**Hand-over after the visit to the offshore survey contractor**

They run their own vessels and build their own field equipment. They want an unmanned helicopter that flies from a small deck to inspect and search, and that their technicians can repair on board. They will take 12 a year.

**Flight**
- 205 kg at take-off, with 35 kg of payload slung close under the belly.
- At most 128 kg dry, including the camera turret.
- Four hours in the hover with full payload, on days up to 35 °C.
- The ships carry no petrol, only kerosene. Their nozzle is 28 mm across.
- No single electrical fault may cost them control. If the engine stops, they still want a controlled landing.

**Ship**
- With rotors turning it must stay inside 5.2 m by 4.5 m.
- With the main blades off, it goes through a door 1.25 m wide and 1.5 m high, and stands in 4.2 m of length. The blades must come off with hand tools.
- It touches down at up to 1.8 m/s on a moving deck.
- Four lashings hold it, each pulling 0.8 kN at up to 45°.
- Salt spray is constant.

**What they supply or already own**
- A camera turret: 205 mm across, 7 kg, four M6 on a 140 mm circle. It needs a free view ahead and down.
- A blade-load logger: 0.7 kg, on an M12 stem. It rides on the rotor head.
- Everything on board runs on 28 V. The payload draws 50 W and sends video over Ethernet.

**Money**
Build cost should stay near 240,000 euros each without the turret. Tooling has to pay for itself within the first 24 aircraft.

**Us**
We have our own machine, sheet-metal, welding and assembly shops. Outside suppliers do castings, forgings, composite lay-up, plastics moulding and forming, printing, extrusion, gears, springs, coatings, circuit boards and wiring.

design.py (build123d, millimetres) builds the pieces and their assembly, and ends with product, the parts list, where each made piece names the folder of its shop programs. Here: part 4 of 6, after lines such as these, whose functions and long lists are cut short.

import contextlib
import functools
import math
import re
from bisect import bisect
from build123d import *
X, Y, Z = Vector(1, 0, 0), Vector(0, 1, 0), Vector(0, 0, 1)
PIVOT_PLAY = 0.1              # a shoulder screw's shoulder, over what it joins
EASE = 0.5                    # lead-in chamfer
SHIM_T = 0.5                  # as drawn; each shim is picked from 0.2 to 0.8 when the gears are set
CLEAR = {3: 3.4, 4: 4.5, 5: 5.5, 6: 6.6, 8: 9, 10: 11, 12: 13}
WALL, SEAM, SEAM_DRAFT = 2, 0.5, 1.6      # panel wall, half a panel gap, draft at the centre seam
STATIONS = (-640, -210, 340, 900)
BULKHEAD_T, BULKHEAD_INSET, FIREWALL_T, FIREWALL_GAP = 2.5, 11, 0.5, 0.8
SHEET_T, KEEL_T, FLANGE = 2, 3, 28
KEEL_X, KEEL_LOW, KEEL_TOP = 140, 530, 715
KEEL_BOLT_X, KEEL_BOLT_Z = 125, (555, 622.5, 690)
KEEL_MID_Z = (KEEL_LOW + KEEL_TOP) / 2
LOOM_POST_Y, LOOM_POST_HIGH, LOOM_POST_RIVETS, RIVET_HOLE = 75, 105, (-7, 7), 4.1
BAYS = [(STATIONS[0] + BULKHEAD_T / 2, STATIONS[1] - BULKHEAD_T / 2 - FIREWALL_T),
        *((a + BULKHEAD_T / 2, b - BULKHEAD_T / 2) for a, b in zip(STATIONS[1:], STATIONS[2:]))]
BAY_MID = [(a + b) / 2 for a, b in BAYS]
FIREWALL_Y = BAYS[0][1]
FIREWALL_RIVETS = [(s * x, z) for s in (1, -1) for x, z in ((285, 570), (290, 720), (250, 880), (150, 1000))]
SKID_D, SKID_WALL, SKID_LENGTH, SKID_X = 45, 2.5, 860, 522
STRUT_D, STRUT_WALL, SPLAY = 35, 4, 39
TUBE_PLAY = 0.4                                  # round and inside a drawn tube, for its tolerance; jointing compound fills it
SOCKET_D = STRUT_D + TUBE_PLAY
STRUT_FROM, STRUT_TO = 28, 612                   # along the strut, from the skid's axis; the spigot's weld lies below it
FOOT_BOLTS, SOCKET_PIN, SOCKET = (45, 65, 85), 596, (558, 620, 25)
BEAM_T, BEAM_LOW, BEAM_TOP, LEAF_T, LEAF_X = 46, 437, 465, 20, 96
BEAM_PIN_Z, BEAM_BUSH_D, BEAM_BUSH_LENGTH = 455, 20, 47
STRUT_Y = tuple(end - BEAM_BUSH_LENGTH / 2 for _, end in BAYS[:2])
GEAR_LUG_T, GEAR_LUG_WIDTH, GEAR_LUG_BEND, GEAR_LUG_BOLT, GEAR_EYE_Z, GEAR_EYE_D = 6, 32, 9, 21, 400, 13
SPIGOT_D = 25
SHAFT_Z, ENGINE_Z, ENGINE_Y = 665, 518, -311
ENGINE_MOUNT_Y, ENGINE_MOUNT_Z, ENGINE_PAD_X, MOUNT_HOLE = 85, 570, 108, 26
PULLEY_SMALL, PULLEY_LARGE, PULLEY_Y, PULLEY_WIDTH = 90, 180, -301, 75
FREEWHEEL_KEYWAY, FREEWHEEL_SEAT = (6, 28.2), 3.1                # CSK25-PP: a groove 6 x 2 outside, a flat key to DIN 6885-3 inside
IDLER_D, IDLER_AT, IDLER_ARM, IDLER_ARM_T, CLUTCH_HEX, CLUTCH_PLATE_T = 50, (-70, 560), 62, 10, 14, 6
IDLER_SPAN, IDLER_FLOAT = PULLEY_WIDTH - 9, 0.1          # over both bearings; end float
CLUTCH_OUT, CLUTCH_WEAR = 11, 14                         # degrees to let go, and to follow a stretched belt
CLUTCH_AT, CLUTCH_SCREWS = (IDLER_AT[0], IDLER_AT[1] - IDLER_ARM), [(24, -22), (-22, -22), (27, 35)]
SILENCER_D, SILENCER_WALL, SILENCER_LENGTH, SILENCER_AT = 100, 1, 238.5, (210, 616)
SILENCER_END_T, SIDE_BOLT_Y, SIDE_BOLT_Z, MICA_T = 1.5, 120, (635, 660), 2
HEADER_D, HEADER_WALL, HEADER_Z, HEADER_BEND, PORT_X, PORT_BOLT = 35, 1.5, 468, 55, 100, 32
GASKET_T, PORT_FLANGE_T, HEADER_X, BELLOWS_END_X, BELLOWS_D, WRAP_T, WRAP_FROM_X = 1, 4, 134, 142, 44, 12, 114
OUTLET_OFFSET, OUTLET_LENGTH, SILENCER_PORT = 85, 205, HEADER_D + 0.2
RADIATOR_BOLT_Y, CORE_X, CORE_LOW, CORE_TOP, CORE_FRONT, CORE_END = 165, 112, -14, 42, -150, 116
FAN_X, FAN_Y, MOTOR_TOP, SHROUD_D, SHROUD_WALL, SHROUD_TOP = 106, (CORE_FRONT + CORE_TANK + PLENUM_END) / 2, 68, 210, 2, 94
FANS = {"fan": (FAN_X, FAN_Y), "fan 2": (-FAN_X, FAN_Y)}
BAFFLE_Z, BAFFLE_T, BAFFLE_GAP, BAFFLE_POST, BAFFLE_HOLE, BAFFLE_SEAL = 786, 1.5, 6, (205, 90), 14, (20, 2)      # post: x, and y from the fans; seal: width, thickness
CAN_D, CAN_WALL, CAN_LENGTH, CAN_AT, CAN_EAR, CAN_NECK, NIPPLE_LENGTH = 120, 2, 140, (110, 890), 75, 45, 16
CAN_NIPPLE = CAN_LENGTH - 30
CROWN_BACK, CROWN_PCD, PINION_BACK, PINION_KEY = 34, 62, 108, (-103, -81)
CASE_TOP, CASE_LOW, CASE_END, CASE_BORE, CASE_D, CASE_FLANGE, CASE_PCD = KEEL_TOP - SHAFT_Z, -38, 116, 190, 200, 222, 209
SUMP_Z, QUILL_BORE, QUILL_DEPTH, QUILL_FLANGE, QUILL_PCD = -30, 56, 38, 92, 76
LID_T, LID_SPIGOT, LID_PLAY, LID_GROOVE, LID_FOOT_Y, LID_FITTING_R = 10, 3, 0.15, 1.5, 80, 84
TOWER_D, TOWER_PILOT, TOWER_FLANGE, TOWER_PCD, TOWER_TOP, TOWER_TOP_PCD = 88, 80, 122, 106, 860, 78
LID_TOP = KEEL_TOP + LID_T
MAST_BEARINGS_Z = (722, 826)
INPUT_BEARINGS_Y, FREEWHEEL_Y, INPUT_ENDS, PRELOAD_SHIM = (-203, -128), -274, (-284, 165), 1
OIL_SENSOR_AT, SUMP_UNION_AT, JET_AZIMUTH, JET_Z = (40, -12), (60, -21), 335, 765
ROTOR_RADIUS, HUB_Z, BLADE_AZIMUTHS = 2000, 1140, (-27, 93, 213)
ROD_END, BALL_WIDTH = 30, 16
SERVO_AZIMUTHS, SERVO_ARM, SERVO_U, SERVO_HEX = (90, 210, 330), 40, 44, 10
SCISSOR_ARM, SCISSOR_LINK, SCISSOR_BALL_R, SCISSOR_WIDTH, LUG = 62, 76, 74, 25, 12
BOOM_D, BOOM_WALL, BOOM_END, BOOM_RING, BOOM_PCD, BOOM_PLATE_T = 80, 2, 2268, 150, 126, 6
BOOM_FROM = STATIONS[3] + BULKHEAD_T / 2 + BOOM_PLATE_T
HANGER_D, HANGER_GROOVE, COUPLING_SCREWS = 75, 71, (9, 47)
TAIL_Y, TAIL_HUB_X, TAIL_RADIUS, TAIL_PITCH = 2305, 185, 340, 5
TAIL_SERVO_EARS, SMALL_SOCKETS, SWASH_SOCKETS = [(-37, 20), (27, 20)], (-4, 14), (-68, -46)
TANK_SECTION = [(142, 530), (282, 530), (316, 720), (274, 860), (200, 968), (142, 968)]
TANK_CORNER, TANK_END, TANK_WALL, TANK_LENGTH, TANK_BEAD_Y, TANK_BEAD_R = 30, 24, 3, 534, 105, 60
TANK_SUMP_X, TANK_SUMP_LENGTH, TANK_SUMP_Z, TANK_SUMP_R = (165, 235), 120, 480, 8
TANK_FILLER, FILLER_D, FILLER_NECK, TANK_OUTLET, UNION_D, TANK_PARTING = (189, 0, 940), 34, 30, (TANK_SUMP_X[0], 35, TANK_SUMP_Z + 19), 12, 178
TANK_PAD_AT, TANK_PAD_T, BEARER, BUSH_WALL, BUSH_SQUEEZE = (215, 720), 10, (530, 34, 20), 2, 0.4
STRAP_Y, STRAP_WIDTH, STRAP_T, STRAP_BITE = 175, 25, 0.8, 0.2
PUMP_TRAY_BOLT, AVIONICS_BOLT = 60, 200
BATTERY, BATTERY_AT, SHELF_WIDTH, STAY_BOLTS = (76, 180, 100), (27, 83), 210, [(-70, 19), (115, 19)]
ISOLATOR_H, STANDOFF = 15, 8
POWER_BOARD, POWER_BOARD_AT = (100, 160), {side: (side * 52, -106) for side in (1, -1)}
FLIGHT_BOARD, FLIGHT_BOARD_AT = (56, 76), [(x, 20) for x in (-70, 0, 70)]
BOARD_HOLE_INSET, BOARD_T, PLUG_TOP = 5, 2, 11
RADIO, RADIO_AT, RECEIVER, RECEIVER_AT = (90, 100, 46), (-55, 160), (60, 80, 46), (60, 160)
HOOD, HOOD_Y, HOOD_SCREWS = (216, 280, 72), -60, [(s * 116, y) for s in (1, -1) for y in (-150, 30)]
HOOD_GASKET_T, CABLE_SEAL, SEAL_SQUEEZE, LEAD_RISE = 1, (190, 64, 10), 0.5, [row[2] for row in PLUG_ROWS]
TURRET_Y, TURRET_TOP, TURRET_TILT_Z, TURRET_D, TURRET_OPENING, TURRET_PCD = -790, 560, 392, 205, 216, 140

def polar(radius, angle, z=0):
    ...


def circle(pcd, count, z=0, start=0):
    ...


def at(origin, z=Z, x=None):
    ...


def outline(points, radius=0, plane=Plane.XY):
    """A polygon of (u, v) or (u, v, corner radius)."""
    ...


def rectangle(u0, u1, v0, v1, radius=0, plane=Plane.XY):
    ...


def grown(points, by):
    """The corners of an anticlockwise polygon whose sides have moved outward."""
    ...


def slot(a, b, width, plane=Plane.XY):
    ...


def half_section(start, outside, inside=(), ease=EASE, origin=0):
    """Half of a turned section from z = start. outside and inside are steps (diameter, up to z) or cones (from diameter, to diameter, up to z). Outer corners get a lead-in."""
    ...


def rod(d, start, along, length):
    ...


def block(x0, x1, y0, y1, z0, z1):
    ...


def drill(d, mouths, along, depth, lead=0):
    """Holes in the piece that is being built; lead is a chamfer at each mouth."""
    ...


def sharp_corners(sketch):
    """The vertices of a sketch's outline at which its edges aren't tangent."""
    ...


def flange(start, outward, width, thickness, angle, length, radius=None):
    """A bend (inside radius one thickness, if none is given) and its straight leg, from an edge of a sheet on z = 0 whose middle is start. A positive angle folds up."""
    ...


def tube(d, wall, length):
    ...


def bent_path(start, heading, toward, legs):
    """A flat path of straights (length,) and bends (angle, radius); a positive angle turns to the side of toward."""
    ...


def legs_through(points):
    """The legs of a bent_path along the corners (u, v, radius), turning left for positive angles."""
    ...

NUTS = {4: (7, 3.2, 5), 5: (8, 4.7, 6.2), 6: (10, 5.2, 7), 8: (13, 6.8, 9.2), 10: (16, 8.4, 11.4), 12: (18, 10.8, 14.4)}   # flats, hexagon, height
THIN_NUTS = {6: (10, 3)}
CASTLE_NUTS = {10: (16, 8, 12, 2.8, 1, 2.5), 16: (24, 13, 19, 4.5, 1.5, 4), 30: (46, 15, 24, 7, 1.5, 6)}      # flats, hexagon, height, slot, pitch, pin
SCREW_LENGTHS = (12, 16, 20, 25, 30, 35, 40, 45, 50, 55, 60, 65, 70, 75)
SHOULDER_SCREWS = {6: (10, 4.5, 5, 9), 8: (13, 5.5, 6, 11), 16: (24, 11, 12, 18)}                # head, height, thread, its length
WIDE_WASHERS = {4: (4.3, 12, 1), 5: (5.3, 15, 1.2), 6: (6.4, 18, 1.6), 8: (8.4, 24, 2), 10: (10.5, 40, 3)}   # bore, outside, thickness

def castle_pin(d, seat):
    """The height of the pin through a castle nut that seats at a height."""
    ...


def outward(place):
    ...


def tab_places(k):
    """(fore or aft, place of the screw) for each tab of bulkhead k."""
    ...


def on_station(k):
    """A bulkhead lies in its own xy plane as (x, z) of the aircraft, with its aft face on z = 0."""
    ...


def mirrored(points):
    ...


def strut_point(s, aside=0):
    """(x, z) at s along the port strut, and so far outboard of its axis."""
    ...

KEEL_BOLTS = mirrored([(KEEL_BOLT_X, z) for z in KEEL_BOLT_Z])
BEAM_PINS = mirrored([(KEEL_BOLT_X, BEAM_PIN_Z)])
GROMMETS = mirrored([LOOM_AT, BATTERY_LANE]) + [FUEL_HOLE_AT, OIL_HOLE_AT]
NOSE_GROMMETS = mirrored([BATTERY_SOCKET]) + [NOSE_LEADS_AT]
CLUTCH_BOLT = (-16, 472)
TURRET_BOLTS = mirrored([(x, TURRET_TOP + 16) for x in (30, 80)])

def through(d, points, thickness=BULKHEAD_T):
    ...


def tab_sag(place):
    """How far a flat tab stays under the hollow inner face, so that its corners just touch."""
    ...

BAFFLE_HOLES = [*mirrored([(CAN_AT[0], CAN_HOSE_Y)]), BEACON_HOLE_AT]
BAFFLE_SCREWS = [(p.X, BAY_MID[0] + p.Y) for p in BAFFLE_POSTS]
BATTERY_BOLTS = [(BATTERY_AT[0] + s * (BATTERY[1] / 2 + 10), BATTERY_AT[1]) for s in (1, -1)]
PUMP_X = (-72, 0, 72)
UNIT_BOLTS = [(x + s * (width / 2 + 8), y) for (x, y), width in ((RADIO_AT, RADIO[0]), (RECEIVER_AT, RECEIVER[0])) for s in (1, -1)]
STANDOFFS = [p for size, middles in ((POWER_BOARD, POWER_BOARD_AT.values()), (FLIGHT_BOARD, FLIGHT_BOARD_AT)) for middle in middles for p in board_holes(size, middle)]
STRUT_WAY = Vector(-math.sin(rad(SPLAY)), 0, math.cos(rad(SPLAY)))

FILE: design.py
def make_cross_beam():
    """As a bulkhead lies, with its aft face on z = 0."""
    mouth, end, half = SOCKET
    leaf = BEAM_TOP - LEAF_T
    side = [(LEAF_X, leaf, 60), (LEAF_X + 20, BEAM_LOW, 12), (strut_point(mouth, -half)[0] - 4, BEAM_LOW, 0), (*strut_point(mouth, -half), 0), (*strut_point(mouth, half), 3),
            (*strut_point(end, half), 6), (*strut_point(end, -half), 6), (strut_point(end, -half)[0] - 4, BEAM_TOP, 12)]
    with BuildPart() as part:
        extrude(outline(side + [(-u, v, r) for u, v, r in side[::-1]]), BEAM_T)
        for s in (1, -1):
            x, z = strut_point(mouth)
            drill(SOCKET_D, [(s * x, z, BEAM_T / 2)], Vector(s * STRUT_WAY.X, STRUT_WAY.Z), STRUT_TO - mouth, EASE)
        through(BEAM_BUSH_D, BEAM_PINS, BEAM_T)
        through(6, mirrored([strut_point(SOCKET_PIN)]), BEAM_T)
    return part.part


def make_gear_lug():
    """It holds the front of a cross beam's pin from the keel beam; its eye, under the belly, takes a payload rack or a deck lashing. (x, y) are the aircraft's (x, z)."""
    half, bend = GEAR_LUG_WIDTH / 2, GEAR_LUG_BEND + GEAR_LUG_T
    top = KEEL_LOW - bend
    with BuildPart() as part:
        extrude(outline([(-half, GEAR_EYE_Z - half, half), (half, GEAR_EYE_Z - half, half), (half, top), (-half, top)]), GEAR_LUG_T)
        add(flange((0, top, 0), Y, GEAR_LUG_WIDTH, GEAR_LUG_T, 90, GEAR_LUG_BOLT + 11 - bend, GEAR_LUG_BEND))
        through(GEAR_EYE_D, [(0, GEAR_EYE_Z)], GEAR_LUG_T)
        through(CLEAR[10], [(0, BEAM_PIN_Z)], GEAR_LUG_T)
        drill(CLEAR[6], [(0, KEEL_LOW, GEAR_LUG_BOLT)], -Y, GEAR_LUG_T)
    return part.part


def make_strut():
    """z is measured from the skid's axis."""
    with BuildPart() as part:
        add(tube(STRUT_D, STRUT_WALL, STRUT_TO - STRUT_FROM).moved(Location((0, 0, STRUT_FROM))))
        drill(6, [(0, -STRUT_D / 2, SOCKET_PIN)], Y, STRUT_D)
        drill(CLEAR[5] - 0.3, [(-STRUT_D / 2, 0, z) for z in FOOT_BOLTS], X, STRUT_D)
    return part.part


def make_skid_spigot():
    with BuildPart() as part:
        revolve(half_section(8, [(SPIGOT_D - 0.2, SKID_D / 2), (STRUT_D - 2 * STRUT_WALL - TUBE_PLAY, FOOT_BOLTS[-1] + 14)]), Axis.Z)
        drill(CLEAR[5] - 0.3, [(-STRUT_D / 2, 0, z) for z in FOOT_BOLTS], X, STRUT_D)
    return part.part


def make_skid():
    with BuildPart() as part:
        revolve(half_section(-SKID_LENGTH / 2, [(SKID_D, SKID_LENGTH / 2)], [(SKID_D - 2 * SKID_WALL, SKID_LENGTH / 2)]), Axis.Z)
        drill(SPIGOT_D, [(SKID_D / 2, 0, s * (STRUT_Y[1] - STRUT_Y[0]) / 2) for s in (1, -1)], -X, 12)
    return part.part


# ================================================================ exhaust, tanks and straps
HEADER_PATH = [(SILENCER_AT[0] - HEADER_X - HEADER_BEND,), (90, HEADER_BEND), (SILENCER_AT[1] - HEADER_Z - HEADER_BEND - 38,)]
SILENCER_MID, SILENCER_FOOT_Z = BAY_MID[0] - 15, (SIDE_BOLT_Z[0] - 12, SIDE_BOLT_Z[1] + 12)
SILENCER_ENDS_Y = (SILENCER_MID - SILENCER_LENGTH / 2 - SILENCER_END_T, SILENCER_MID + SILENCER_LENGTH / 2)


def make_silencer_shell():
    with BuildPart() as part:
        add(tube(SILENCER_D, SILENCER_WALL, SILENCER_LENGTH))
        drill(SILENCER_PORT, [(SILENCER_D / 2, 0, SILENCER_LENGTH / 2 + y) for y in (BAY_MID[0] - SILENCER_MID, OUTLET_OFFSET)], -X, 10)
    return part.part


def make_silencer_end():
    """Its foot is bolted to the keel beam's web, on mica washers."""
    reach, (z0, z1) = SILENCER_AT[0] - KEEL_X - MICA_T - 2 * SILENCER_END_T, (z - SILENCER_AT[1] for z in SILENCER_FOOT_Z)
    with BuildPart() as part:
        with BuildSketch():
            Circle(SILENCER_D / 2 + 3)
            add(rectangle(0, reach, z0, z1))
        extrude(amount=SILENCER_END_T)
        add(flange((reach, (z0 + z1) / 2, 0), X, z1 - z0, SILENCER_END_T, 90, 22))
        drill(CLEAR[6], [(reach, z - SILENCER_AT[1], 15 + SILENCER_END_T / 2) for z in SIDE_BOLT_Z], X, 5)
    return part.part


def make_header_pipe():
    with BuildPart() as part:
        sweep(Face(Wire.make_circle(HEADER_D / 2, Plane.YZ), [Wire.make_circle(HEADER_D / 2 - HEADER_WALL, Plane.YZ)]), bent_path((0, 0, 0), X, Y, HEADER_PATH))
    return part.part


def make_outlet_pipe():
    return tube(HEADER_D, HEADER_WALL, OUTLET_LENGTH)


def port_plate(thickness, bore):
    with BuildPart() as part:
        extrude(outline([(PORT_BOLT + 26, 0, 12), (0, 31, 24), (-PORT_BOLT - 26, 0, 12), (0, -31, 24)]), thickness)
        through(bore, [(0, 0)], thickness)
        through(CLEAR[8], [(s * PORT_BOLT, 0) for s in (1, -1)], thickness)
    return part.part


def make_header_flange():
    return port_plate(PORT_FLANGE_T, HEADER_D + 0.3)


def make_exhaust_gasket():
    return port_plate(GASKET_T, HEADER_D - 2 * HEADER_WALL)


def make_exhaust_bellows():
    """It lets the engine move on its mounts. z is the aircraft's x."""
    start, bore = PORT_X + GASKET_T + 1, HEADER_D - 2 * HEADER_WALL
    folds = [step for z in range(start + 6, HEADER_X - 4, 6) for step in ((HEADER_D, z + 2), (BELLOWS_D, z + 6))]
    with BuildPart() as part:
        revolve(half_section(start, [(HEADER_D, start + 5), *folds, (HEADER_D + 3, BELLOWS_END_X)], [(bore, HEADER_X), (HEADER_D + 0.2, BELLOWS_END_X)], 0), Axis.Z)
    return part.part


def make_exhaust_wrap():
    """Round the bellows, the silencer and both pipes, in the aircraft's frame; it keeps their heat off the skin. It is left open at the silencer's feet."""
    (x, z), mid, (z0, z1), play = SILENCER_AT, BAY_MID[0], SILENCER_FOOT_Z, 0.05
    path = bent_path((BELLOWS_END_X - 2, mid, HEADER_Z), X, Z, [(x - BELLOWS_END_X + 2 - HEADER_BEND,), *HEADER_PATH[1:]])
    with BuildPart() as part:
        for more, mode in ((WRAP_T, Mode.ADD), (play, Mode.SUBTRACT)):
            add(rod(SILENCER_D + 2 * more, (x, SILENCER_ENDS_Y[0] - more, z), Y, SILENCER_LENGTH + 2 * (SILENCER_END_T + more)), mode=mode)
            add(rod(HEADER_D + 2 * more, (x, SILENCER_MID + OUTLET_OFFSET, z - 37), -Z, OUTLET_LENGTH - 40), mode=mode)
            sweep(Face(Wire.make_circle(HEADER_D / 2 + more, Plane(path @ 0, z_dir=X))), path, mode=mode)
            add(rod(BELLOWS_D + 2 * more, (WRAP_FROM_X, mid, HEADER_Z), X, BELLOWS_END_X - WRAP_FROM_X + more), mode=mode)
        for y in SILENCER_ENDS_Y:
            add([rod(SILENCER_D + 7, (x, y - play, z), Y, SILENCER_END_T + 2 * play), block(KEEL_X, x, y - play, y + SILENCER_END_T + play, z0 - 1, z1 + 1),
                 block(KEEL_X, KEEL_X + 16, y - play, y + 28, z0 - 1, z1 + 1)], mode=Mode.SUBTRACT)
    return part.part


def make_can_shell():
    """Oil tank and coolant tank are alike."""
    with BuildPart() as part:
        add(tube(CAN_D, CAN_WALL, CAN_LENGTH))
        drill(22.2, [(CAN_D / 2, 0, CAN_NECK)], -X, 6)
        drill(10, [(-CAN_D / 2, 0, CAN_NIPPLE)], X, 6)
    return part.part


def make_can_foot():
    with BuildPart() as part:
        with BuildSketch() as plan:
            Circle(CAN_D / 2 + 4)
            add(slot((-CAN_EAR, 0), (CAN_EAR, 0), 24))
            fillet(sharp_corners(plan), 6)
        extrude(amount=SHEET_T)
        through(CLEAR[6], [(s * CAN_EAR, 0) for s in (1, -1)], SHEET_T)
    return part.part


def make_can_lid():
    with BuildPart() as part:
        with BuildSketch():
            Circle(CAN_D / 2 + 2)
        extrude(amount=SHEET_T)
    return part.part


def make_filler_neck():
    with BuildPart() as part:
        revolve(half_section(-5, [(22, 0), (26, 14)], [(16, 14)]), Axis.Z)
    return part.part


def make_hose_nipple():
    with BuildPart() as part:
        revolve(half_section(-3, [(9.8, 0), (14, 3), (8, NIPPLE_LENGTH - 4), (9, 7.5, NIPPLE_LENGTH)], [(5, NIPPLE_LENGTH)], 0), Axis.Z)
    return part.part


def tank_body(inset):
    """Along y about its middle."""
    with BuildPart() as part:
        extrude(outline(grown(TANK_SECTION, -inset), TANK_CORNER - inset, Plane.XZ), TANK_LENGTH / 2 - inset, both=True)
        fillet(part.faces().filter_by(Axis.Y).edges(), TANK_END - inset)
        floor, half = TANK_FILLER[2] - inset, 32 + 0.26 * inset      # a flat seat for the filler
        extrude(outline([(-half, floor, 6 + inset), (half, floor, 6 + inset), (half + 45, floor + 36), (-half - 45, floor + 36)], plane=Plane.YZ), 400, dir=X, mode=Mode.SUBTRACT)
        drill(2 * (TANK_BEAD_R + inset), [(TANK_SECTION[0][0] + 5 - TANK_BEAD_R, s * TANK_BEAD_Y, KEEL_LOW - 10) for s in (1, -1)], Z, 460)      # beads in its flat side
        # The floor drains into a sump between the bearers, which keeps both outlets covered while the fuel sloshes
        (x0, x1), end, low = TANK_SUMP_X, TANK_SUMP_LENGTH / 2 - inset, TANK_SUMP_Z + inset
        extrude(rectangle(x0 + inset, x1 - inset, -end, end, 2 * TANK_SUMP_R - inset, Plane.XY.offset(low)), KEEL_LOW + TANK_CORNER - low)
        fillet(part.edges(Select.NEW), TANK_SUMP_R + inset)
        fillet(part.faces().sort_by(Axis.Z)[0].edges(), TANK_SUMP_R - inset)
    return part.part


def make_fuel_tank():
    with BuildPart() as part:
        add(tank_body(0) - tank_body(TANK_WALL))
        drill(FILLER_D + 2 * BUSH_WALL, [TANK_FILLER], -Z, 6)
        drill(UNION_D + 2 * BUSH_WALL, [(TANK_OUTLET[0], s * TANK_OUTLET[1], TANK_OUTLET[2]) for s in (1, -1)], X, 6)
    return part.part


def strap_corners():
    """The strap's middle line in (x, z): from under the keel beam, tight round the tank, and back over the beam."""
    out, end, low, high = STRAP_T / 2 - STRAP_BITE, KEEL_BOLT_X - 11, KEEL_LOW - STRAP_T / 2, KEEL_TOP + STRAP_T / 2
    around = [(x, z, TANK_CORNER + out) for x, z in grown(TANK_SECTION, out)[1:]]
    return [(end, low, 0), (around[0][0], low, around[0][2]), *around[1:], (around[-1][0], high, 3), (end, high, 0)]


def make_tank_strap():
    corners = strap_corners()
    x, z, _ = corners[0]
    with BuildPart() as part:
        sweep(rectangle(-STRAP_T / 2, STRAP_T / 2, -STRAP_WIDTH / 2, STRAP_WIDTH / 2, 0, Plane.YZ).moved(Location((x, z, 0))), bent_path((x, z, 0), X, Y, legs_through(corners)))
        for end in (corners[0], corners[-1]):
            drill(CLEAR[6], [(KEEL_BOLT_X, end[1] - STRAP_T, 0)], Y, 2 * STRAP_T)
    return part.part


# ================================================================ where each copy stands, in the order of assembly
PLACES, BODIES, JOINS, JOINTS, LOOPS, STOPS, BENDS = {}, {"frame": []}, [], [], [], [], []
ORDER = []
OPEN_GROUPS = [ORDER]


def numbers(vector):
    return [round(c, 4) for c in Vector(vector)]


def copy_of(piece, place, body):
    PLACES.setdefault(piece, []).append(place)
    name = f"{piece}-{len(PLACES[piece])}"
    BODIES.setdefault(body, []).append(name)
    return name


def step(names, way, travel):
    """way: where it comes from; a list of moves; or a word for what is wound or opened in place."""
    how = {"in_place": way} if isinstance(way, str) else {"path": [numbers(move) for move in way]} if isinstance(way, list) else {"from": numbers(way), "travel": travel}
    OPEN_GROUPS[-1].append({"put": names, **(how if OPEN_GROUPS[-1] else {})})


def put(piece, place, way=None, travel=80, body="frame", **joins):
    """One copy; it comes along its own z unless a way is given. press=, glue= and so on name what it is joined to."""
    name = copy_of(piece, place, body)
    step([name], outward(place) if way is None else way, travel)
    JOINS.extend([name, other, kind] for kind, others in joins.items() for other in ([others] if isinstance(others, str) else others))
    return name


def put_all(piece, places, travel, body="frame", then=None):
    """Copies that don't touch each other, each along its own z. then gives the move, or the list of moves, that brings one there, where it is hemmed in."""
    ways = {}
    for place in places:
        onward = then(place.position) if then else []
        moves = [outward(place) * travel, *(onward if isinstance(onward, list) else [onward])] if then else [outward(place)]
        ways.setdefault(tuple(tuple(numbers(move)) for move in moves), []).append(copy_of(piece, place, body))
    for moves, names in ways.items():
        step(names, list(moves) if then else moves[0], travel)
    return [name for names in ways.values() for name in names]


def inboard(by):
    """Out of a keel beam's channel."""
    return lambda p: X * -math.copysign(by, p.X)


def put_unit(parts, way, travel=80):
    """The parts (piece, place, body) of one bought unit."""
    names = [copy_of(*part) for part in parts]
    step(names, way, travel)
    return names


def next_copy(piece):
    return f"{piece}-{len(PLACES.get(piece, [])) + 1}"


@contextlib.contextmanager
def group(name, way, travel=300):
    """What is built aside and then goes in as one."""
    OPEN_GROUPS.append([])
    yield
    ORDER.append({"group": name, "steps": OPEN_GROUPS.pop()})
    step([f"@{name}"], way, travel)


def up(z):
    return Location((0, 0, z))


FLIP = Location((0, 0, 0), (180, 0, 0))


def spots(frame, points, z=0):
    return [frame * Location((p[0], p[1], z)) for p in map(tuple, points)]


def screws(d, length, places, body="frame", kind="Cap screw", then=None):
    """In a tapped hole each is set with thread-locking compound, which also seals those that reach the oil."""
    return put_all(f"{kind} M{d}x{length}", places, length + 3, body, then)


def bolts(d, places, grip, body="frame", kind="Cap screw", heads=None, nuts=None):
    """Screws with stop nuts behind a grip: the shortest that pass the nut's insert."""
    length = next(n for n in SCREW_LENGTHS if n >= grip + NUTS[d][2] + 0.5)
    names = screws(d, length, places, body, kind, heads)
    put_all(f"Stop nut M{d}", [p * up(-grip) * FLIP for p in places], length - grip + 1, body, nuts)
    return names


def end_screw(d, length, place, body, travel=10):
    """A wide washer and a screw in a shaft's end."""
    put(f"Wide washer M{d}", place, travel=travel, body=body)
    screws(d, length, [place * up(WIDE_WASHERS[d][2])], body)


def castle_nut(d, length, seat, shaft, body, travel=30):
    """Drawn tight, and locked by a spring pin of a length through its slots and the shaft."""
    put(f"Castle nut M{d}", seat, travel=travel, body=body)
    put(f"Spring pin {CASTLE_NUTS[d][5]}x{length}", seat * at((0, -length / 2, castle_pin(d, 0)), Y), travel=length + 3, body=body, press=shaft)


def lined_bushes(d, length, middle, width, eye, body):
    """One from each side of an eye, along z about middle."""
    for side in (middle, middle * FLIP):
        put(f"Lined bush {d}x{length}", side * up(width / 2), travel=length + 1, body=body, press=eye)


def bearing(code, place, way, shaft, seat, inner_body, outer_body, travel=60):
    """shaft, seat: the copies that its rings are pressed on and in, or None where a ring slips."""
    inner, outer = put_unit([(f"Bearing {code} inner", place, inner_body), (f"Bearing {code} outer", place, outer_body)], way, travel)
    JOINS.extend([ring, other, "press"] for ring, other in ((inner, shaft), (outer, seat)) if other)
    return inner


def joint(name, kind, on, place, axis=None, **more):
    JOINTS.append({"name": name, "type": kind, "on": on, "moves": name, "at": numbers(place.position), "axis": numbers(outward(place) if axis is None else axis), **more})


def rod_end(ball, toward, body, ball_body, way):
    """An eye on its ball, with the shank pointing along toward."""
    axis = outward(ball)
    eye = at(ball.position, axis - toward * axis.dot(toward), toward)
    return put_unit([("Rod end", eye, body), ("Rod end ball", ball, ball_body)], way, 25)[0]


def ball_link(name, first, second, way, length):
    """A rod between two (ball's place, body, screw length)."""
    (a, body_a, _), (b, body_b, _) = first, second
    line = (b.position - a.position).normalized()
    middle, half = at((a.position + b.position) / 2, line), length / 2 - ROD_END - THIN_NUTS[6][1]
    with group(name, way, 30):
        if half > 0:
            put("Control rod", middle, body=name)
            for end in (middle, middle * FLIP):
                put("Thin nut M6", end * up(half), travel=20, body=name)
        else:
            put("Stud M6x27", middle * up(13.5), body=name)
            put("Thin nut M6", middle * up(half), travel=20, body=name)
        rod_end(a, line, name, body_a, -line)
        rod_end(b, -line, name, body_b, line)
    for ball, body, screw in (first, second):
        screws(6, screw, [ball * up(BALL_WIDTH / 2)], body)
    joint(name, "ball", body_a, a, line, range={"tilt": [-25, 25], "lean": [-25, 25], "turn": [-10, 10]})
    LOOPS.append({"between": [name, body_b], "type": "ball", "at": numbers(b.position)})


def tighten(place):
    """The screws of a coupling, once both shafts are in it."""
    screws(5, 16, [place * at((15, 6, z), Y) for z in COUPLING_SCREWS], "input")


def pivot(d, length, middle, body, then=None):
    """A shoulder screw and its nut, along z about middle."""
    _, _, thread, tail = SHOULDER_SCREWS[d]
    screw, = put_all(f"Shoulder screw {d}x{length}", [middle * up((length + PIVOT_PLAY) / 2)], length + tail + 1, body, then)
    put_all(f"Stop nut M{thread}", [middle * FLIP * up((length + PIVOT_PLAY) / 2)], tail + 1, body)
    return screw


def scissor(name, azimuth, pin, ball_z, base_body, ring_body):
    """An arm on a fixed pin and a link from its knee to a ball on a swash ring."""
    out, across = polar(1, azimuth), polar(1, azimuth + 90)
    root, ball = polar(pin[0], azimuth, pin[1]), polar(SCISSOR_BALL_R, azimuth, ball_z)
    reach = (ball - root).length
    along = (SCISSOR_ARM ** 2 - SCISSOR_LINK ** 2 + reach ** 2) / (2 * reach)
    line = (ball - root) / reach
    aside = (out - line * out.dot(line)).normalized()
    knee = root + line * along + aside * math.sqrt(SCISSOR_ARM ** 2 - along ** 2)
    arm, link, to_ball = f"{name} arm", f"{name} link", (ball - knee).normalized()
    put("Scissor arm", at(root, across, knee - root), out, 30, arm)
    pivot(6, SCISSOR_WIDTH, at(root, across), arm, lambda p: out * 60)
    with group(link, out, 30):
        put("Scissor link", at(knee, across, to_ball), body=link)
        put("Stud M6x27", at(ball - to_ball * (ROD_END - 13.5), to_ball), travel=20, body=link)
        rod_end(at(ball, across), -to_ball, link, ring_body, to_ball)
    pivot(6, SCISSOR_WIDTH, at(knee, across), arm)
    screws(6, 25, [at(ball, across) * up(BALL_WIDTH / 2)], ring_body)
    joint(arm, "hinge", base_body, at(root, across), range=[-25, 25])
    joint(link, "hinge", arm, at(knee, across), range=[-40, 40])
    LOOPS.append({"between": [link, ring_body], "type": "ball", "at": numbers(ball)})


HERE = Location()
APEX, TAIL_APEX = at((0, 0, SHAFT_Z)), Vector(0, TAIL_Y, SHAFT_Z)
SIDES = ((1, "Port"), (-1, "Starboard"))


def facing(y, way):
    """A frame across the aircraft whose (x, y) are the aircraft's (x, z), with z toward way."""
    return lambda points: [at((u, y, v), way, X) for u, v in points]


def fit_keels(piece, bay, way):
    for side, _ in SIDES:
        put(piece, at((side * KEEL_X, BAY_MID[bay], KEEL_MID_Z), X * -side, Y * -side), way, 100)


def bulkhead(piece, k, way):
    """Its clinch nuts are pressed in on the bench."""
    with group(piece, way, 60):
        plate = put(piece, on_station(k))
        seats = [p * up(-WALL - tab_sag(p) - BULKHEAD_T) * FLIP for _, p in tab_places(k)]
        JOINS.extend([nut, plate, "press"] for nut in put_all("Clinch nut M4", seats, 3))
        if k == 0:
            put("Nose seal", on_station(k) * up(-BAFFLE_SEAL[1]), Y, 40, glue=plate)
            put_all("Nose grommet", spots(on_station(k), NOSE_GROMMETS, BULKHEAD_T), 15)
        if k in (1, 2):
            for pad in facing(BAYS[1][k - 1], -way)(mirrored([TANK_PAD_AT])):
                put("Tank pad", pad, travel=5, glue=plate)


def fit_centre_frame():
    bulkhead("Engine bulkhead", 1, -Y)
    put("Firewall", on_station(1) * up(BULKHEAD_T), travel=40)
    put_all("Rivet 4x3", facing(FIREWALL_Y, -Y)(FIREWALL_RIVETS), 10)
    put_all("Grommet", facing(FIREWALL_Y, -Y)(GROMMETS), 15)
    fit_keels("Centre keel", 1, Y)
    fit_keels("Engine keel", 0, -Y)
    bolts(6, facing(FIREWALL_Y - KEEL_T, -Y)(KEEL_BOLTS), 2 * KEEL_T + BULKHEAD_T + FIREWALL_T, heads=inboard(45), nuts=inboard(45))
    straps = [BAY_MID[1] + y for y in (STRAP_Y, -STRAP_Y)]
    for k, (side, word) in enumerate(SIDES, 1):
        turn = Location((0, BAY_MID[1], 0), (0, 0, 90 - 90 * side))
        put("Tank cushion", turn * at((KEEL_X, 0, KEEL_TOP - 25), X, Y), travel=5, glue=f"Centre keel-{k}")
        with group(f"{word} tank", Y, 600):
            tank = put("Fuel tank", turn)
            for y in (STRAP_Y, -STRAP_Y):
                put("Tank strap", turn * at((0, y, 0), -Y, X), outward(turn * at((0, 0, 0), Y * y)), 110, clamp=tank)
            bush = put("Filler bush", turn * at(TANK_FILLER), travel=15, press=tank)
            put("Filler cap", turn * at(TANK_FILLER) * up(BUSH_WALL), travel=15, press=bush)
        for port in (turn * at((TANK_OUTLET[0], s * TANK_OUTLET[1], TANK_OUTLET[2]), -X) for s in (1, -1)):
            bush = put("Union bush", port, travel=50, press=tank)
            put("Tank union", port * up(BUSH_WALL), travel=50, press=bush)
        bolts(6, spots(HERE, [(side * KEEL_BOLT_X, y) for y in straps], KEEL_TOP + STRAP_T), STRAP_T + KEEL_T, nuts=inboard(45))
    put_all("Tank bearer", [at((0, y, KEEL_LOW - STRAP_T), -Z, X) for y in straps], 30)
    bolts(6, [p * FLIP for p in spots(HERE, mirrored([(KEEL_BOLT_X, y) for y in straps]), KEEL_LOW - STRAP_T - SHEET_T)], SHEET_T + STRAP_T + KEEL_T, nuts=inboard(45))
    bulkhead("Rear bulkhead", 2, Y)
    fit_keels("Rear keel", 2, Y)
    bolts(6, facing(BAYS[2][0] + KEEL_T, Y)(KEEL_BOLTS), 2 * KEEL_T + BULKHEAD_T, heads=inboard(45), nuts=inboard(45))
    bulkhead("Boom bulkhead", 3, Y)
    put("Boom plate", at((0, BOOM_FROM, 0), -Y, X), Y, 40)
    bolts(6, facing(BOOM_FROM, Y)(KEEL_BOLTS), KEEL_T + BULKHEAD_T + BOOM_PLATE_T, nuts=lambda p: inboard(70)(p) - Y * 100)

def fit_landing_gear():
    """The struts are bedded in jointing compound at both ends while the gear stands in a jig; then it goes under the frame as one."""
    with group("landing gear", [-Y * 30, -Z * 200]):
        beams = [put("Cross beam", at((0, y + BEAM_T / 2, 0), -Y, X), Z, 50) for y in STRUT_Y]
        for y, beam in zip(STRUT_Y, beams):
            JOINS.extend([bush, beam, "press"] for bush in put_all("Beam bush", facing(y, -Y)(BEAM_PINS), 50))
        for side, word in SIDES:
            way = Vector(side * STRUT_WAY.X, 0, STRUT_WAY.Z)
            feet = [at((side * SKID_X, y, SKID_D / 2), way, (Y * side).cross(way)) for y in STRUT_Y]
            with group(f"{word} skid", -way, 80):
                skid = put("Skid", at((side * SKID_X, sum(STRUT_Y) / 2, SKID_D / 2), Y, way))
                spigots = [put("Skid spigot", foot, travel=30, weld=skid) for foot in feet]      # TIG, all round
                for s in (1, -1):
                    put("Skid plug", at((side * SKID_X, (sum(STRUT_Y) + s * SKID_LENGTH) / 2, SKID_D / 2), Y * s), travel=20, press=skid)
                for foot, spigot, beam in zip(feet, spigots, beams):
                    put("Strut", foot, glue=[spigot, beam])
                    bolts(5, [foot * at((STRUT_D / 2, 0, z), X) for z in FOOT_BOLTS], STRUT_D, kind="Button screw")
            for foot, beam in zip(feet, beams):
                put("Spring pin 6x45", foot * at((0, -22.5, SOCKET_PIN), Y), travel=50, press=beam)
    put("Clutch plate", at((0, BAYS[1][0] + CLUTCH_PLATE_T, 0), -Y, X), [Y * 32, -Z * 150])
    bolts(6, facing(FIREWALL_Y, -Y)([CLUTCH_BOLT]), FIREWALL_T + BULKHEAD_T + CLUTCH_PLATE_T)
    frames = [FIREWALL_T + BULKHEAD_T, FIREWALL_T + BULKHEAD_T + CLUTCH_PLATE_T, BULKHEAD_T, BULKHEAD_T]
    lugs = [at((x, y - BEAM_BUSH_LENGTH / 2, 0), -Y, X) for y in STRUT_Y for x, _ in BEAM_PINS]
    for lug, behind in zip(lugs, frames):
        put("Gear lug", lug, -Z, 130)
        bolts(6, [lug * at((0, KEEL_LOW - GEAR_LUG_T, GEAR_LUG_BOLT), -Y)], GEAR_LUG_T + KEEL_T, nuts=inboard(45))
        bolts(10, spots(lug, [(0, BEAM_PIN_Z)], GEAR_LUG_T), GEAR_LUG_T + BEAM_BUSH_LENGTH + behind)


def fit_main_gearbox():
    along, azimuth = lambda y: at((0, y, SHAFT_Z), Y, Z), BLADE_AZIMUTHS[0]
    front, rear = at((0, -CASE_END - SHIM_T, SHAFT_Z), -Y, X), at((0, CASE_END, SHAFT_Z), Y, X)
    with group("main gearbox", [Y * 80, Z * 350]):
        put("Gear case", APEX)
        put("Quill shim", front * up(-SHIM_T), travel=10)
        with group("input", -Y, 320):
            shaft = put("Input shaft", along(0), body="input")
            put("Key 6x6x22", along(PINION_KEY[0]) * Location((6.5, 0, 0)), Z, 10, "input", press=shaft)
            put("Main pinion", at(APEX.position, -Y, Z), Y, 300, "input", press=shaft)
            bearing("32005", along(INPUT_BEARINGS_Y[1]), -Y, shaft, "Input quill-1", "input", "frame", 180)
            put("Bearing spacer", along(INPUT_BEARINGS_Y[0] + 15 + PRELOAD_SHIM), -Y, 170, "input")
            put("Shim 25x35x1", along(INPUT_BEARINGS_Y[0] + 15), -Y, 110, "input")      # picked to give the bearings their preload
            put("Input quill", front, travel=190)
            bearing("32005", along(INPUT_BEARINGS_Y[0]), -Y, shaft, "Input quill-1", "input", "frame", 100)
            put("O-ring 53x2", front * up(-3.5), "opened")
            put("Seal sleeve", along(FREEWHEEL_Y + 30), -Y, 90, "input", glue=shaft)      # the compound keeps the oil from creeping under it
            put("Lip seal 32x47x7", along(INPUT_BEARINGS_Y[0] - 11), -Y, 90, press="Input quill-1")
        screws(6, 20, spots(front, circle(QUILL_PCD, 4, 0, 45), 8))
        with group("rear cover", Y):
            cover = put("Rear cover", rear)
            put("O-ring 53x2", rear * up(-3.5), "opened")
            bearing("6004", along(CASE_END - 12), -Y, shaft, cover, "input", "frame", 20)
            put("Lip seal 20x35x7", along(CASE_END + 7), travel=15, press=cover)
        screws(6, 20, spots(rear, circle(QUILL_PCD, 4, 0, 45), 8))
        put("Oil sensor", APEX * at((-CASE_LOW, *OIL_SENSOR_AT), X), travel=15)
        put("Oil union", APEX * at((CASE_LOW, *SUMP_UNION_AT), -X), travel=15)
        put("Magnetic plug", APEX * at((0, -30, CASE_LOW), -Z), travel=15)
        with group("mast", Z, 80):
            put("Gear case lid", up(KEEL_TOP))
            put("O-ring 190x2", up(KEEL_TOP + 0.75), -Z, 10)
            with group("tower", Z, 20):
                tower = put("Mast tower", up(LID_TOP))
                put("O-ring 77x2", up(LID_TOP - 4.5), "opened")
            screws(6, 20, spots(HERE, circle(TOWER_PCD, 6), LID_TOP + 9))
            bearing("32008", up(MAST_BEARINGS_Z[0]), -Z, "Mast-1", tower, "rotor", "frame", 40)
            bearing("32008", up(MAST_BEARINGS_Z[1]), Z, "Mast-1", tower, "rotor", "frame", 40)
            mast = Location((0, 0, SHAFT_Z), (0, 0, azimuth))
            put("Mast", mast, -Z, 520, "rotor")
            put("Locknut KM8", up(MAST_BEARINGS_Z[1] + 19), travel=380, body="rotor", glue="Mast-1")      # it sets the preload; compound locks it, and the lift doesn't pass through it
            put("Crown shim", mast * up(CROWN_BACK), -Z, 15, "rotor")
            put("Crown wheel", mast, -Z, 30, "rotor")
            screws(8, 20, [p * FLIP for p in spots(mast, circle(CROWN_PCD, 6), CROWN_BACK - 10)], "rotor")
        screws(6, 20, spots(HERE, circle(CASE_PCD, 8, 0, 22.5), LID_TOP))
        for piece, place in zip(("Breather", "Speed pickup", "Speed pickup"), spots(HERE, circle(2 * LID_FITTING_R, 3, 0, SERVO_AZIMUTHS[0] + 25), LID_TOP)):
            put(piece, place, travel=30)
        put("Oil union", at(polar(TOWER_D / 2, JET_AZIMUTH, JET_Z), polar(1, JET_AZIMUTH)), travel=15)
    bolts(8, spots(HERE, mirrored([(KEEL_BOLT_X, s * LID_FOOT_Y) for s in (1, -1)]), LID_TOP), LID_T + KEEL_T, nuts=lambda p: inboard(45)(p) + Vector(0, 100 if p.Y > 0 else 20, -60))
    put("Key 8x5x25", along(FREEWHEEL_Y + 4) * Location((12.5 - FREEWHEEL_SEAT, 0, 0)), Z, 10, "input", press=shaft)
    with group("upper pulley", -Y, 90):
        pulley = put("Upper pulley", along(PULLEY_Y), body="input")
        for y in (FREEWHEEL_Y + 15, FREEWHEEL_Y):
            put("Freewheel", along(y), -Y, 70, "input", press=pulley)
        put("Key 6x4x28", along(FREEWHEEL_Y + 1) * Location((24, 0, 0)), -Y, 70, "input", glue=pulley)      # retaining compound
    put("Locknut KM5", along(FREEWHEEL_Y) * FLIP, travel=45, body="input", glue=shaft)
    joint("rotor", "hinge", "frame", up(MAST_BEARINGS_Z[1]))
    joint("input", "hinge", "frame", along(INPUT_BEARINGS_Y[1]))


def fit_engine():
    along, mid = lambda y: at((0, y, ENGINE_Z), Y, Z), BAY_MID[0]
    clutch, arm = at((CLUTCH_AT[0], BAYS[1][0] + CLUTCH_PLATE_T, CLUTCH_AT[1]), -Y, X), at((CLUTCH_AT[0], PULLEY_Y + PULLEY_WIDTH + 2 + IDLER_ARM_T, CLUTCH_AT[1]), -Y, Z)
    put_unit([("Clutch actuator", clutch, "frame"), ("Clutch actuator output", at(clutch.position, -Y, Z), "clutch")], [Y * 25, -Z * 150])
    screws(5, 16, spots(clutch, CLUTCH_SCREWS, CLUTCH_PLATE_T + BULKHEAD_T + FIREWALL_T))
    axle = arm * Location((IDLER_ARM, 0, IDLER_ARM_T))
    put("Idler arm", arm, travel=15, body="clutch")
    end_screw(6, 12, arm * up(IDLER_ARM_T), "clutch")
    pin = put("Idler axle", axle, travel=15, body="clutch", glue="Idler arm-1")      # thread-locking compound
    with group("idler", -Y, 80):
        roller = put("Idler", axle * up(2), body="idler")
        bearing("6001-C4", axle * up(2), Y, pin, roller, "clutch", "idler", 15)
        bearing("6001-C4", axle * up(IDLER_SPAN - 6), -Y, pin, roller, "clutch", "idler", 25)
    end_screw(6, 12, axle * up(IDLER_SPAN + 2 + IDLER_FLOAT), "clutch", 15)
    throttle = at((-13, mid - 5, ENGINE_Z + 135), -X, Y)
    with group("engine", -Y, 450):
        put_unit([("Engine", at((0, ENGINE_Y, ENGINE_Z)), "frame"), ("Engine shaft", along(ENGINE_Y), "engine"), ("Throttle spindle", throttle, "throttle")], Z)
        put("Key 8x7x40", along(ENGINE_Y + 20) * Location((10, 0, 0)), Z, 10, "engine", press="Engine shaft-1")
        put("Engine pulley", along(PULLEY_Y), travel=70, body="engine")
        end_screw(10, 25, along(PULLEY_Y + PULLEY_WIDTH - 12), "engine")
        _, output = put_unit([("Small actuator", throttle, "frame"), ("Small actuator output", throttle, "throttle")], X, 15)
        JOINS.append([output, "Throttle spindle-1", "glue"])      # a weak retaining compound keeps backlash out of the governor
        screws(4, 12, [at((3, mid - 5 - x, ENGINE_Z + 119)) for x, _ in TAIL_SERVO_EARS])
    for side, _ in SIDES:
        for y in (ENGINE_MOUNT_Y, -ENGINE_MOUNT_Y):
            place = at((side * KEEL_X, mid + y, ENGINE_MOUNT_Z), X * side)
            put("Engine mount", place, travel=40, press=f"Engine keel-{1 + (side < 0)}")
            end_screw(8, 60, place * up(8), "frame")
    # The endless belt passes edgewise behind the pulleys, and goes on with the idler swung in and the engine lifted off its mounts
    put("Belt", at((0, PULLEY_Y + PULLEY_WIDTH, ENGINE_Z), -Y, X), "wound")
    BENDS.append(["Belt-1", roller])
    joint("engine", "hinge", "frame", along(ENGINE_Y))
    joint("clutch", "hinge", "frame", arm, Y, range=[-CLUTCH_WEAR, CLUTCH_OUT])
    joint("idler", "hinge", "clutch", axle * up(PULLEY_WIDTH / 2))
    joint("throttle", "hinge", "frame", throttle, range=[0, 80])


def fit_nose_frame():
    face = STATIONS[0] - BULKHEAD_T / 2
    stays = [at((side * SHELF_WIDTH / 2, TURRET_Y, TURRET_TOP), X * side, Y) for side, _ in SIDES]
    on_stays = lambda points, z: [p for (side, _), stay in zip(SIDES, stays) for p in spots(stay, [(u, side * v) for u, v in points], z)]
    bulkhead("Nose bulkhead", 0, -Y)
    with group("turret shelf", -Y, 40):
        put("Turret shelf", at((0, TURRET_Y, TURRET_TOP), Z, Y))
        for (_, word), stay in zip(SIDES, stays):
            put(f"{word} shelf stay", stay, travel=20)
        bolts(6, on_stays(STAY_BOLTS, SHEET_T), SHEET_T + BULKHEAD_T)
    bolts(6, facing(face, -Y)(KEEL_BOLTS[:2]), BULKHEAD_T + KEEL_T, nuts=inboard(45))
    bolts(6, facing(face - SHEET_T, -Y)(KEEL_BOLTS[2:]), SHEET_T + BULKHEAD_T + KEEL_T, nuts=inboard(45))
    bolts(6, facing(face - BULKHEAD_T, -Y)(TURRET_BOLTS), 2 * BULKHEAD_T)
    for side, _ in SIDES:
        put("Battery", at((side * (SHELF_WIDTH / 2 + SHEET_T), TURRET_Y + BATTERY_AT[0], TURRET_TOP + BATTERY_AT[1]), X * side, Z * side), travel=30)
    bolts(6, on_stays(BATTERY_BOLTS, SHEET_T + 6), SHEET_T + 6)


def fit_exhaust_and_cooling():
    mid, (x, z) = BAY_MID[0], SILENCER_AT
    flange_at, web = at((PORT_X + GASKET_T, mid, HEADER_Z), X, Y), [(mid + s * SIDE_BOLT_Y, z) for s in (1, -1) for z in SIDE_BOLT_Z]
    put("Exhaust gasket", flange_at * up(-GASKET_T), travel=60)
    JOINS.extend([washer, "Engine keel-1", "glue"] for washer in put_all("Mica washer", [at((KEEL_X, y, z), X) for y, z in web], 10))      # a dab of sealant holds them for fitting
    with group("exhaust", X, 200):
        shell_copy = put("Silencer shell", at((x, SILENCER_MID - SILENCER_LENGTH / 2, z), Y, -Z))
        for y, way in zip(SILENCER_ENDS_Y, (-Y, Y)):
            put("Silencer end", at((x, y, z), Y, -X), way, 40, weld=shell_copy)
        put("Outlet pipe", at((x, SILENCER_MID + OUTLET_OFFSET, z - 38), -Z), travel=30, weld=shell_copy)
        header = put("Header pipe", at((HEADER_X, mid, HEADER_Z), -Y, X), -Z, 30, weld=shell_copy)
        bellows = put("Exhaust bellows", at((0, mid, HEADER_Z), X), -X, 20, weld=header)
        put("Header flange", flange_at, -X, 15, weld=bellows)
    screws(8, 16, spots(flange_at, [(s * PORT_BOLT, 0) for s in (1, -1)], PORT_FLANGE_T))
    bolts(6, [at((KEEL_X - KEEL_T, y, z), -X) for y, z in web], KEEL_T + MICA_T + SILENCER_END_T, heads=lambda p: Vector(-60, (mid - p.Y) / 2, 120))
    put("Exhaust wrap", HERE, "wound", glue=shell_copy)      # bedded in refractory cement
    top = at((0, mid, KEEL_TOP))
    fans = dict(zip(FANS, spots(top, FANS.values(), MOTOR_TOP)))
    put_unit([("Radiator", top, "frame"), *(("Fan impeller", place, fan) for fan, place in fans.items())], [Z * 100, -Y * 15, Z * 300])
    bolts(6, spots(top, mirrored([(KEEL_BOLT_X, s * RADIATOR_BOLT_Y) for s in (1, -1)]), 3), KEEL_T + 3, nuts=lambda p: [inboard(28)(p), Z * 350])
    for fan, place in fans.items():
        joint(fan, "hinge", "frame", place * up(-6))
    with group("baffle", [Z * (KEEL_TOP + SHROUD_TOP + 1 - BAFFLE_Z), X * 700]):
        plate = put("Baffle", up(BAFFLE_Z))
        for seal in (up(BAFFLE_Z + BAFFLE_T), Location((0, 0, BAFFLE_Z + BAFFLE_T + BAFFLE_SEAL[1]), (0, 180, 0))):
            put("Baffle seal", seal, Z, 10, glue=plate)
        put_all("Small grommet", spots(HERE, BAFFLE_HOLES, BAFFLE_Z + BAFFLE_T), 10)
    screws(5, 12, spots(HERE, BAFFLE_SCREWS, BAFFLE_Z + BAFFLE_T))
    for side, word in SIDES:
        foot = at((side * CAN_AT[0], FIREWALL_Y, CAN_AT[1]), -Y, Z)
        with group(f"{word} can", -Y, 40):
            base = put("Can foot", foot)
            can = put("Can shell", foot * up(SHEET_T), travel=20, weld=base)
            put("Can lid", foot * up(SHEET_T + CAN_LENGTH), travel=20, weld=can)
            neck = foot * at((CAN_D / 2, 0, SHEET_T + CAN_NECK), X)
            put("Filler neck", neck, travel=20, weld=can)
            put("Hose nipple", foot * at((-CAN_D / 2, 0, SHEET_T + CAN_NIPPLE), -X), travel=20, weld=can)
            put("Screw cap", neck * up(14), travel=20)
        bolts(6, spots(foot, [(s * CAN_EAR, 0) for s in (1, -1)], SHEET_T), SHEET_T + BULKHEAD_T + FIREWALL_T, heads=lambda p: X * side * 300 - Y * 60)


def tray_bolts(frame, bolt):
    return spots(frame, mirrored([(KEEL_BOLT_X, s * bolt) for s in (1, -1)]))


def fit_pumps():
    pumps = at((0, BAY_MID[1], KEEL_LOW - SHEET_T))
    with group("pumps", -Z, 150):
        put("Pump tray", pumps)
        put("Oil pump", pumps * Location((0, 0, 0), (0, 180, 0)), travel=20)
        for piece, x in zip(("Fuel pump", "Fuel filter", "Fuel pump"), PUMP_X):
            foot = pumps * Location((x, 0, SHEET_T))
            put(piece, foot, travel=20)
            bolts(5, spots(foot, [(s * 27, 0) for s in (1, -1)], 3), SHEET_T + (3 if x else 6))
    bolts(6, [p * FLIP for p in tray_bolts(pumps, PUMP_TRAY_BOLT)], SHEET_T + KEEL_T, nuts=lambda p: inboard(40)(p) + Z * 70)


def fit_avionics():
    posts = [at((side * KEEL_BOLT_X, BAY_MID[1] + s * LOOM_POST_Y, KEEL_TOP), Z, X * side) for side, _ in SIDES for s in (1, -1)]
    put_all("Loom post", posts, 20)
    put_all("Rivet 4x5", [p for post in posts for p in spots(post, [(0, y) for y in LOOM_POST_RIVETS], SHEET_T)], 120)
    feet, tray = tray_bolts(at((0, BAY_MID[2], KEEL_TOP)), AVIONICS_BOLT), at((0, BAY_MID[2], KEEL_TOP + ISOLATOR_H))
    put_all("Isolator", feet, 20)
    put_all("Stop nut M6", [p * up(-KEEL_T) * FLIP for p in feet], 14, then=inboard(45))
    with group("avionics", Z, 300):
        plate = put("Avionics tray", tray)
        JOINS.extend([name, plate, "press"] for name in put_all("Standoff", spots(tray, STANDOFFS), 12))
        put_all("Power board", spots(tray, POWER_BOARD_AT.values(), STANDOFF), 20)
        put_all("Flight board", spots(tray, FLIGHT_BOARD_AT, STANDOFF), 20)
        screws(3, 8, spots(tray, STANDOFFS, STANDOFF + BOARD_T))
        put_all("Radio", spots(tray, [RADIO_AT], SHEET_T), 20)
        put_all("Satellite receiver", spots(tray, [RECEIVER_AT], SHEET_T), 20)
        bolts(4, spots(tray, UNIT_BOLTS, SHEET_T + 3), SHEET_T + 3)
        gasket, floor = put("Hood gasket", tray * up(SHEET_T), glue=plate), SHEET_T + HOOD_GASKET_T
        for piece, end in (("Front cable seal", -1), ("Rear cable seal", 1)):
            put(piece, tray * at((0, HOOD_Y + end * (HOOD[1] / 2 - 1) + CABLE_SEAL[2] / 2, floor), -Y, X), Z, 70, glue=gasket)
        put("Avionics hood", tray * up(floor))
        bolts(4, spots(tray, HOOD_SCREWS, floor + 4), floor + 4)
    screws(6, 10, [p * up(ISOLATOR_H + SHEET_T) for p in feet])
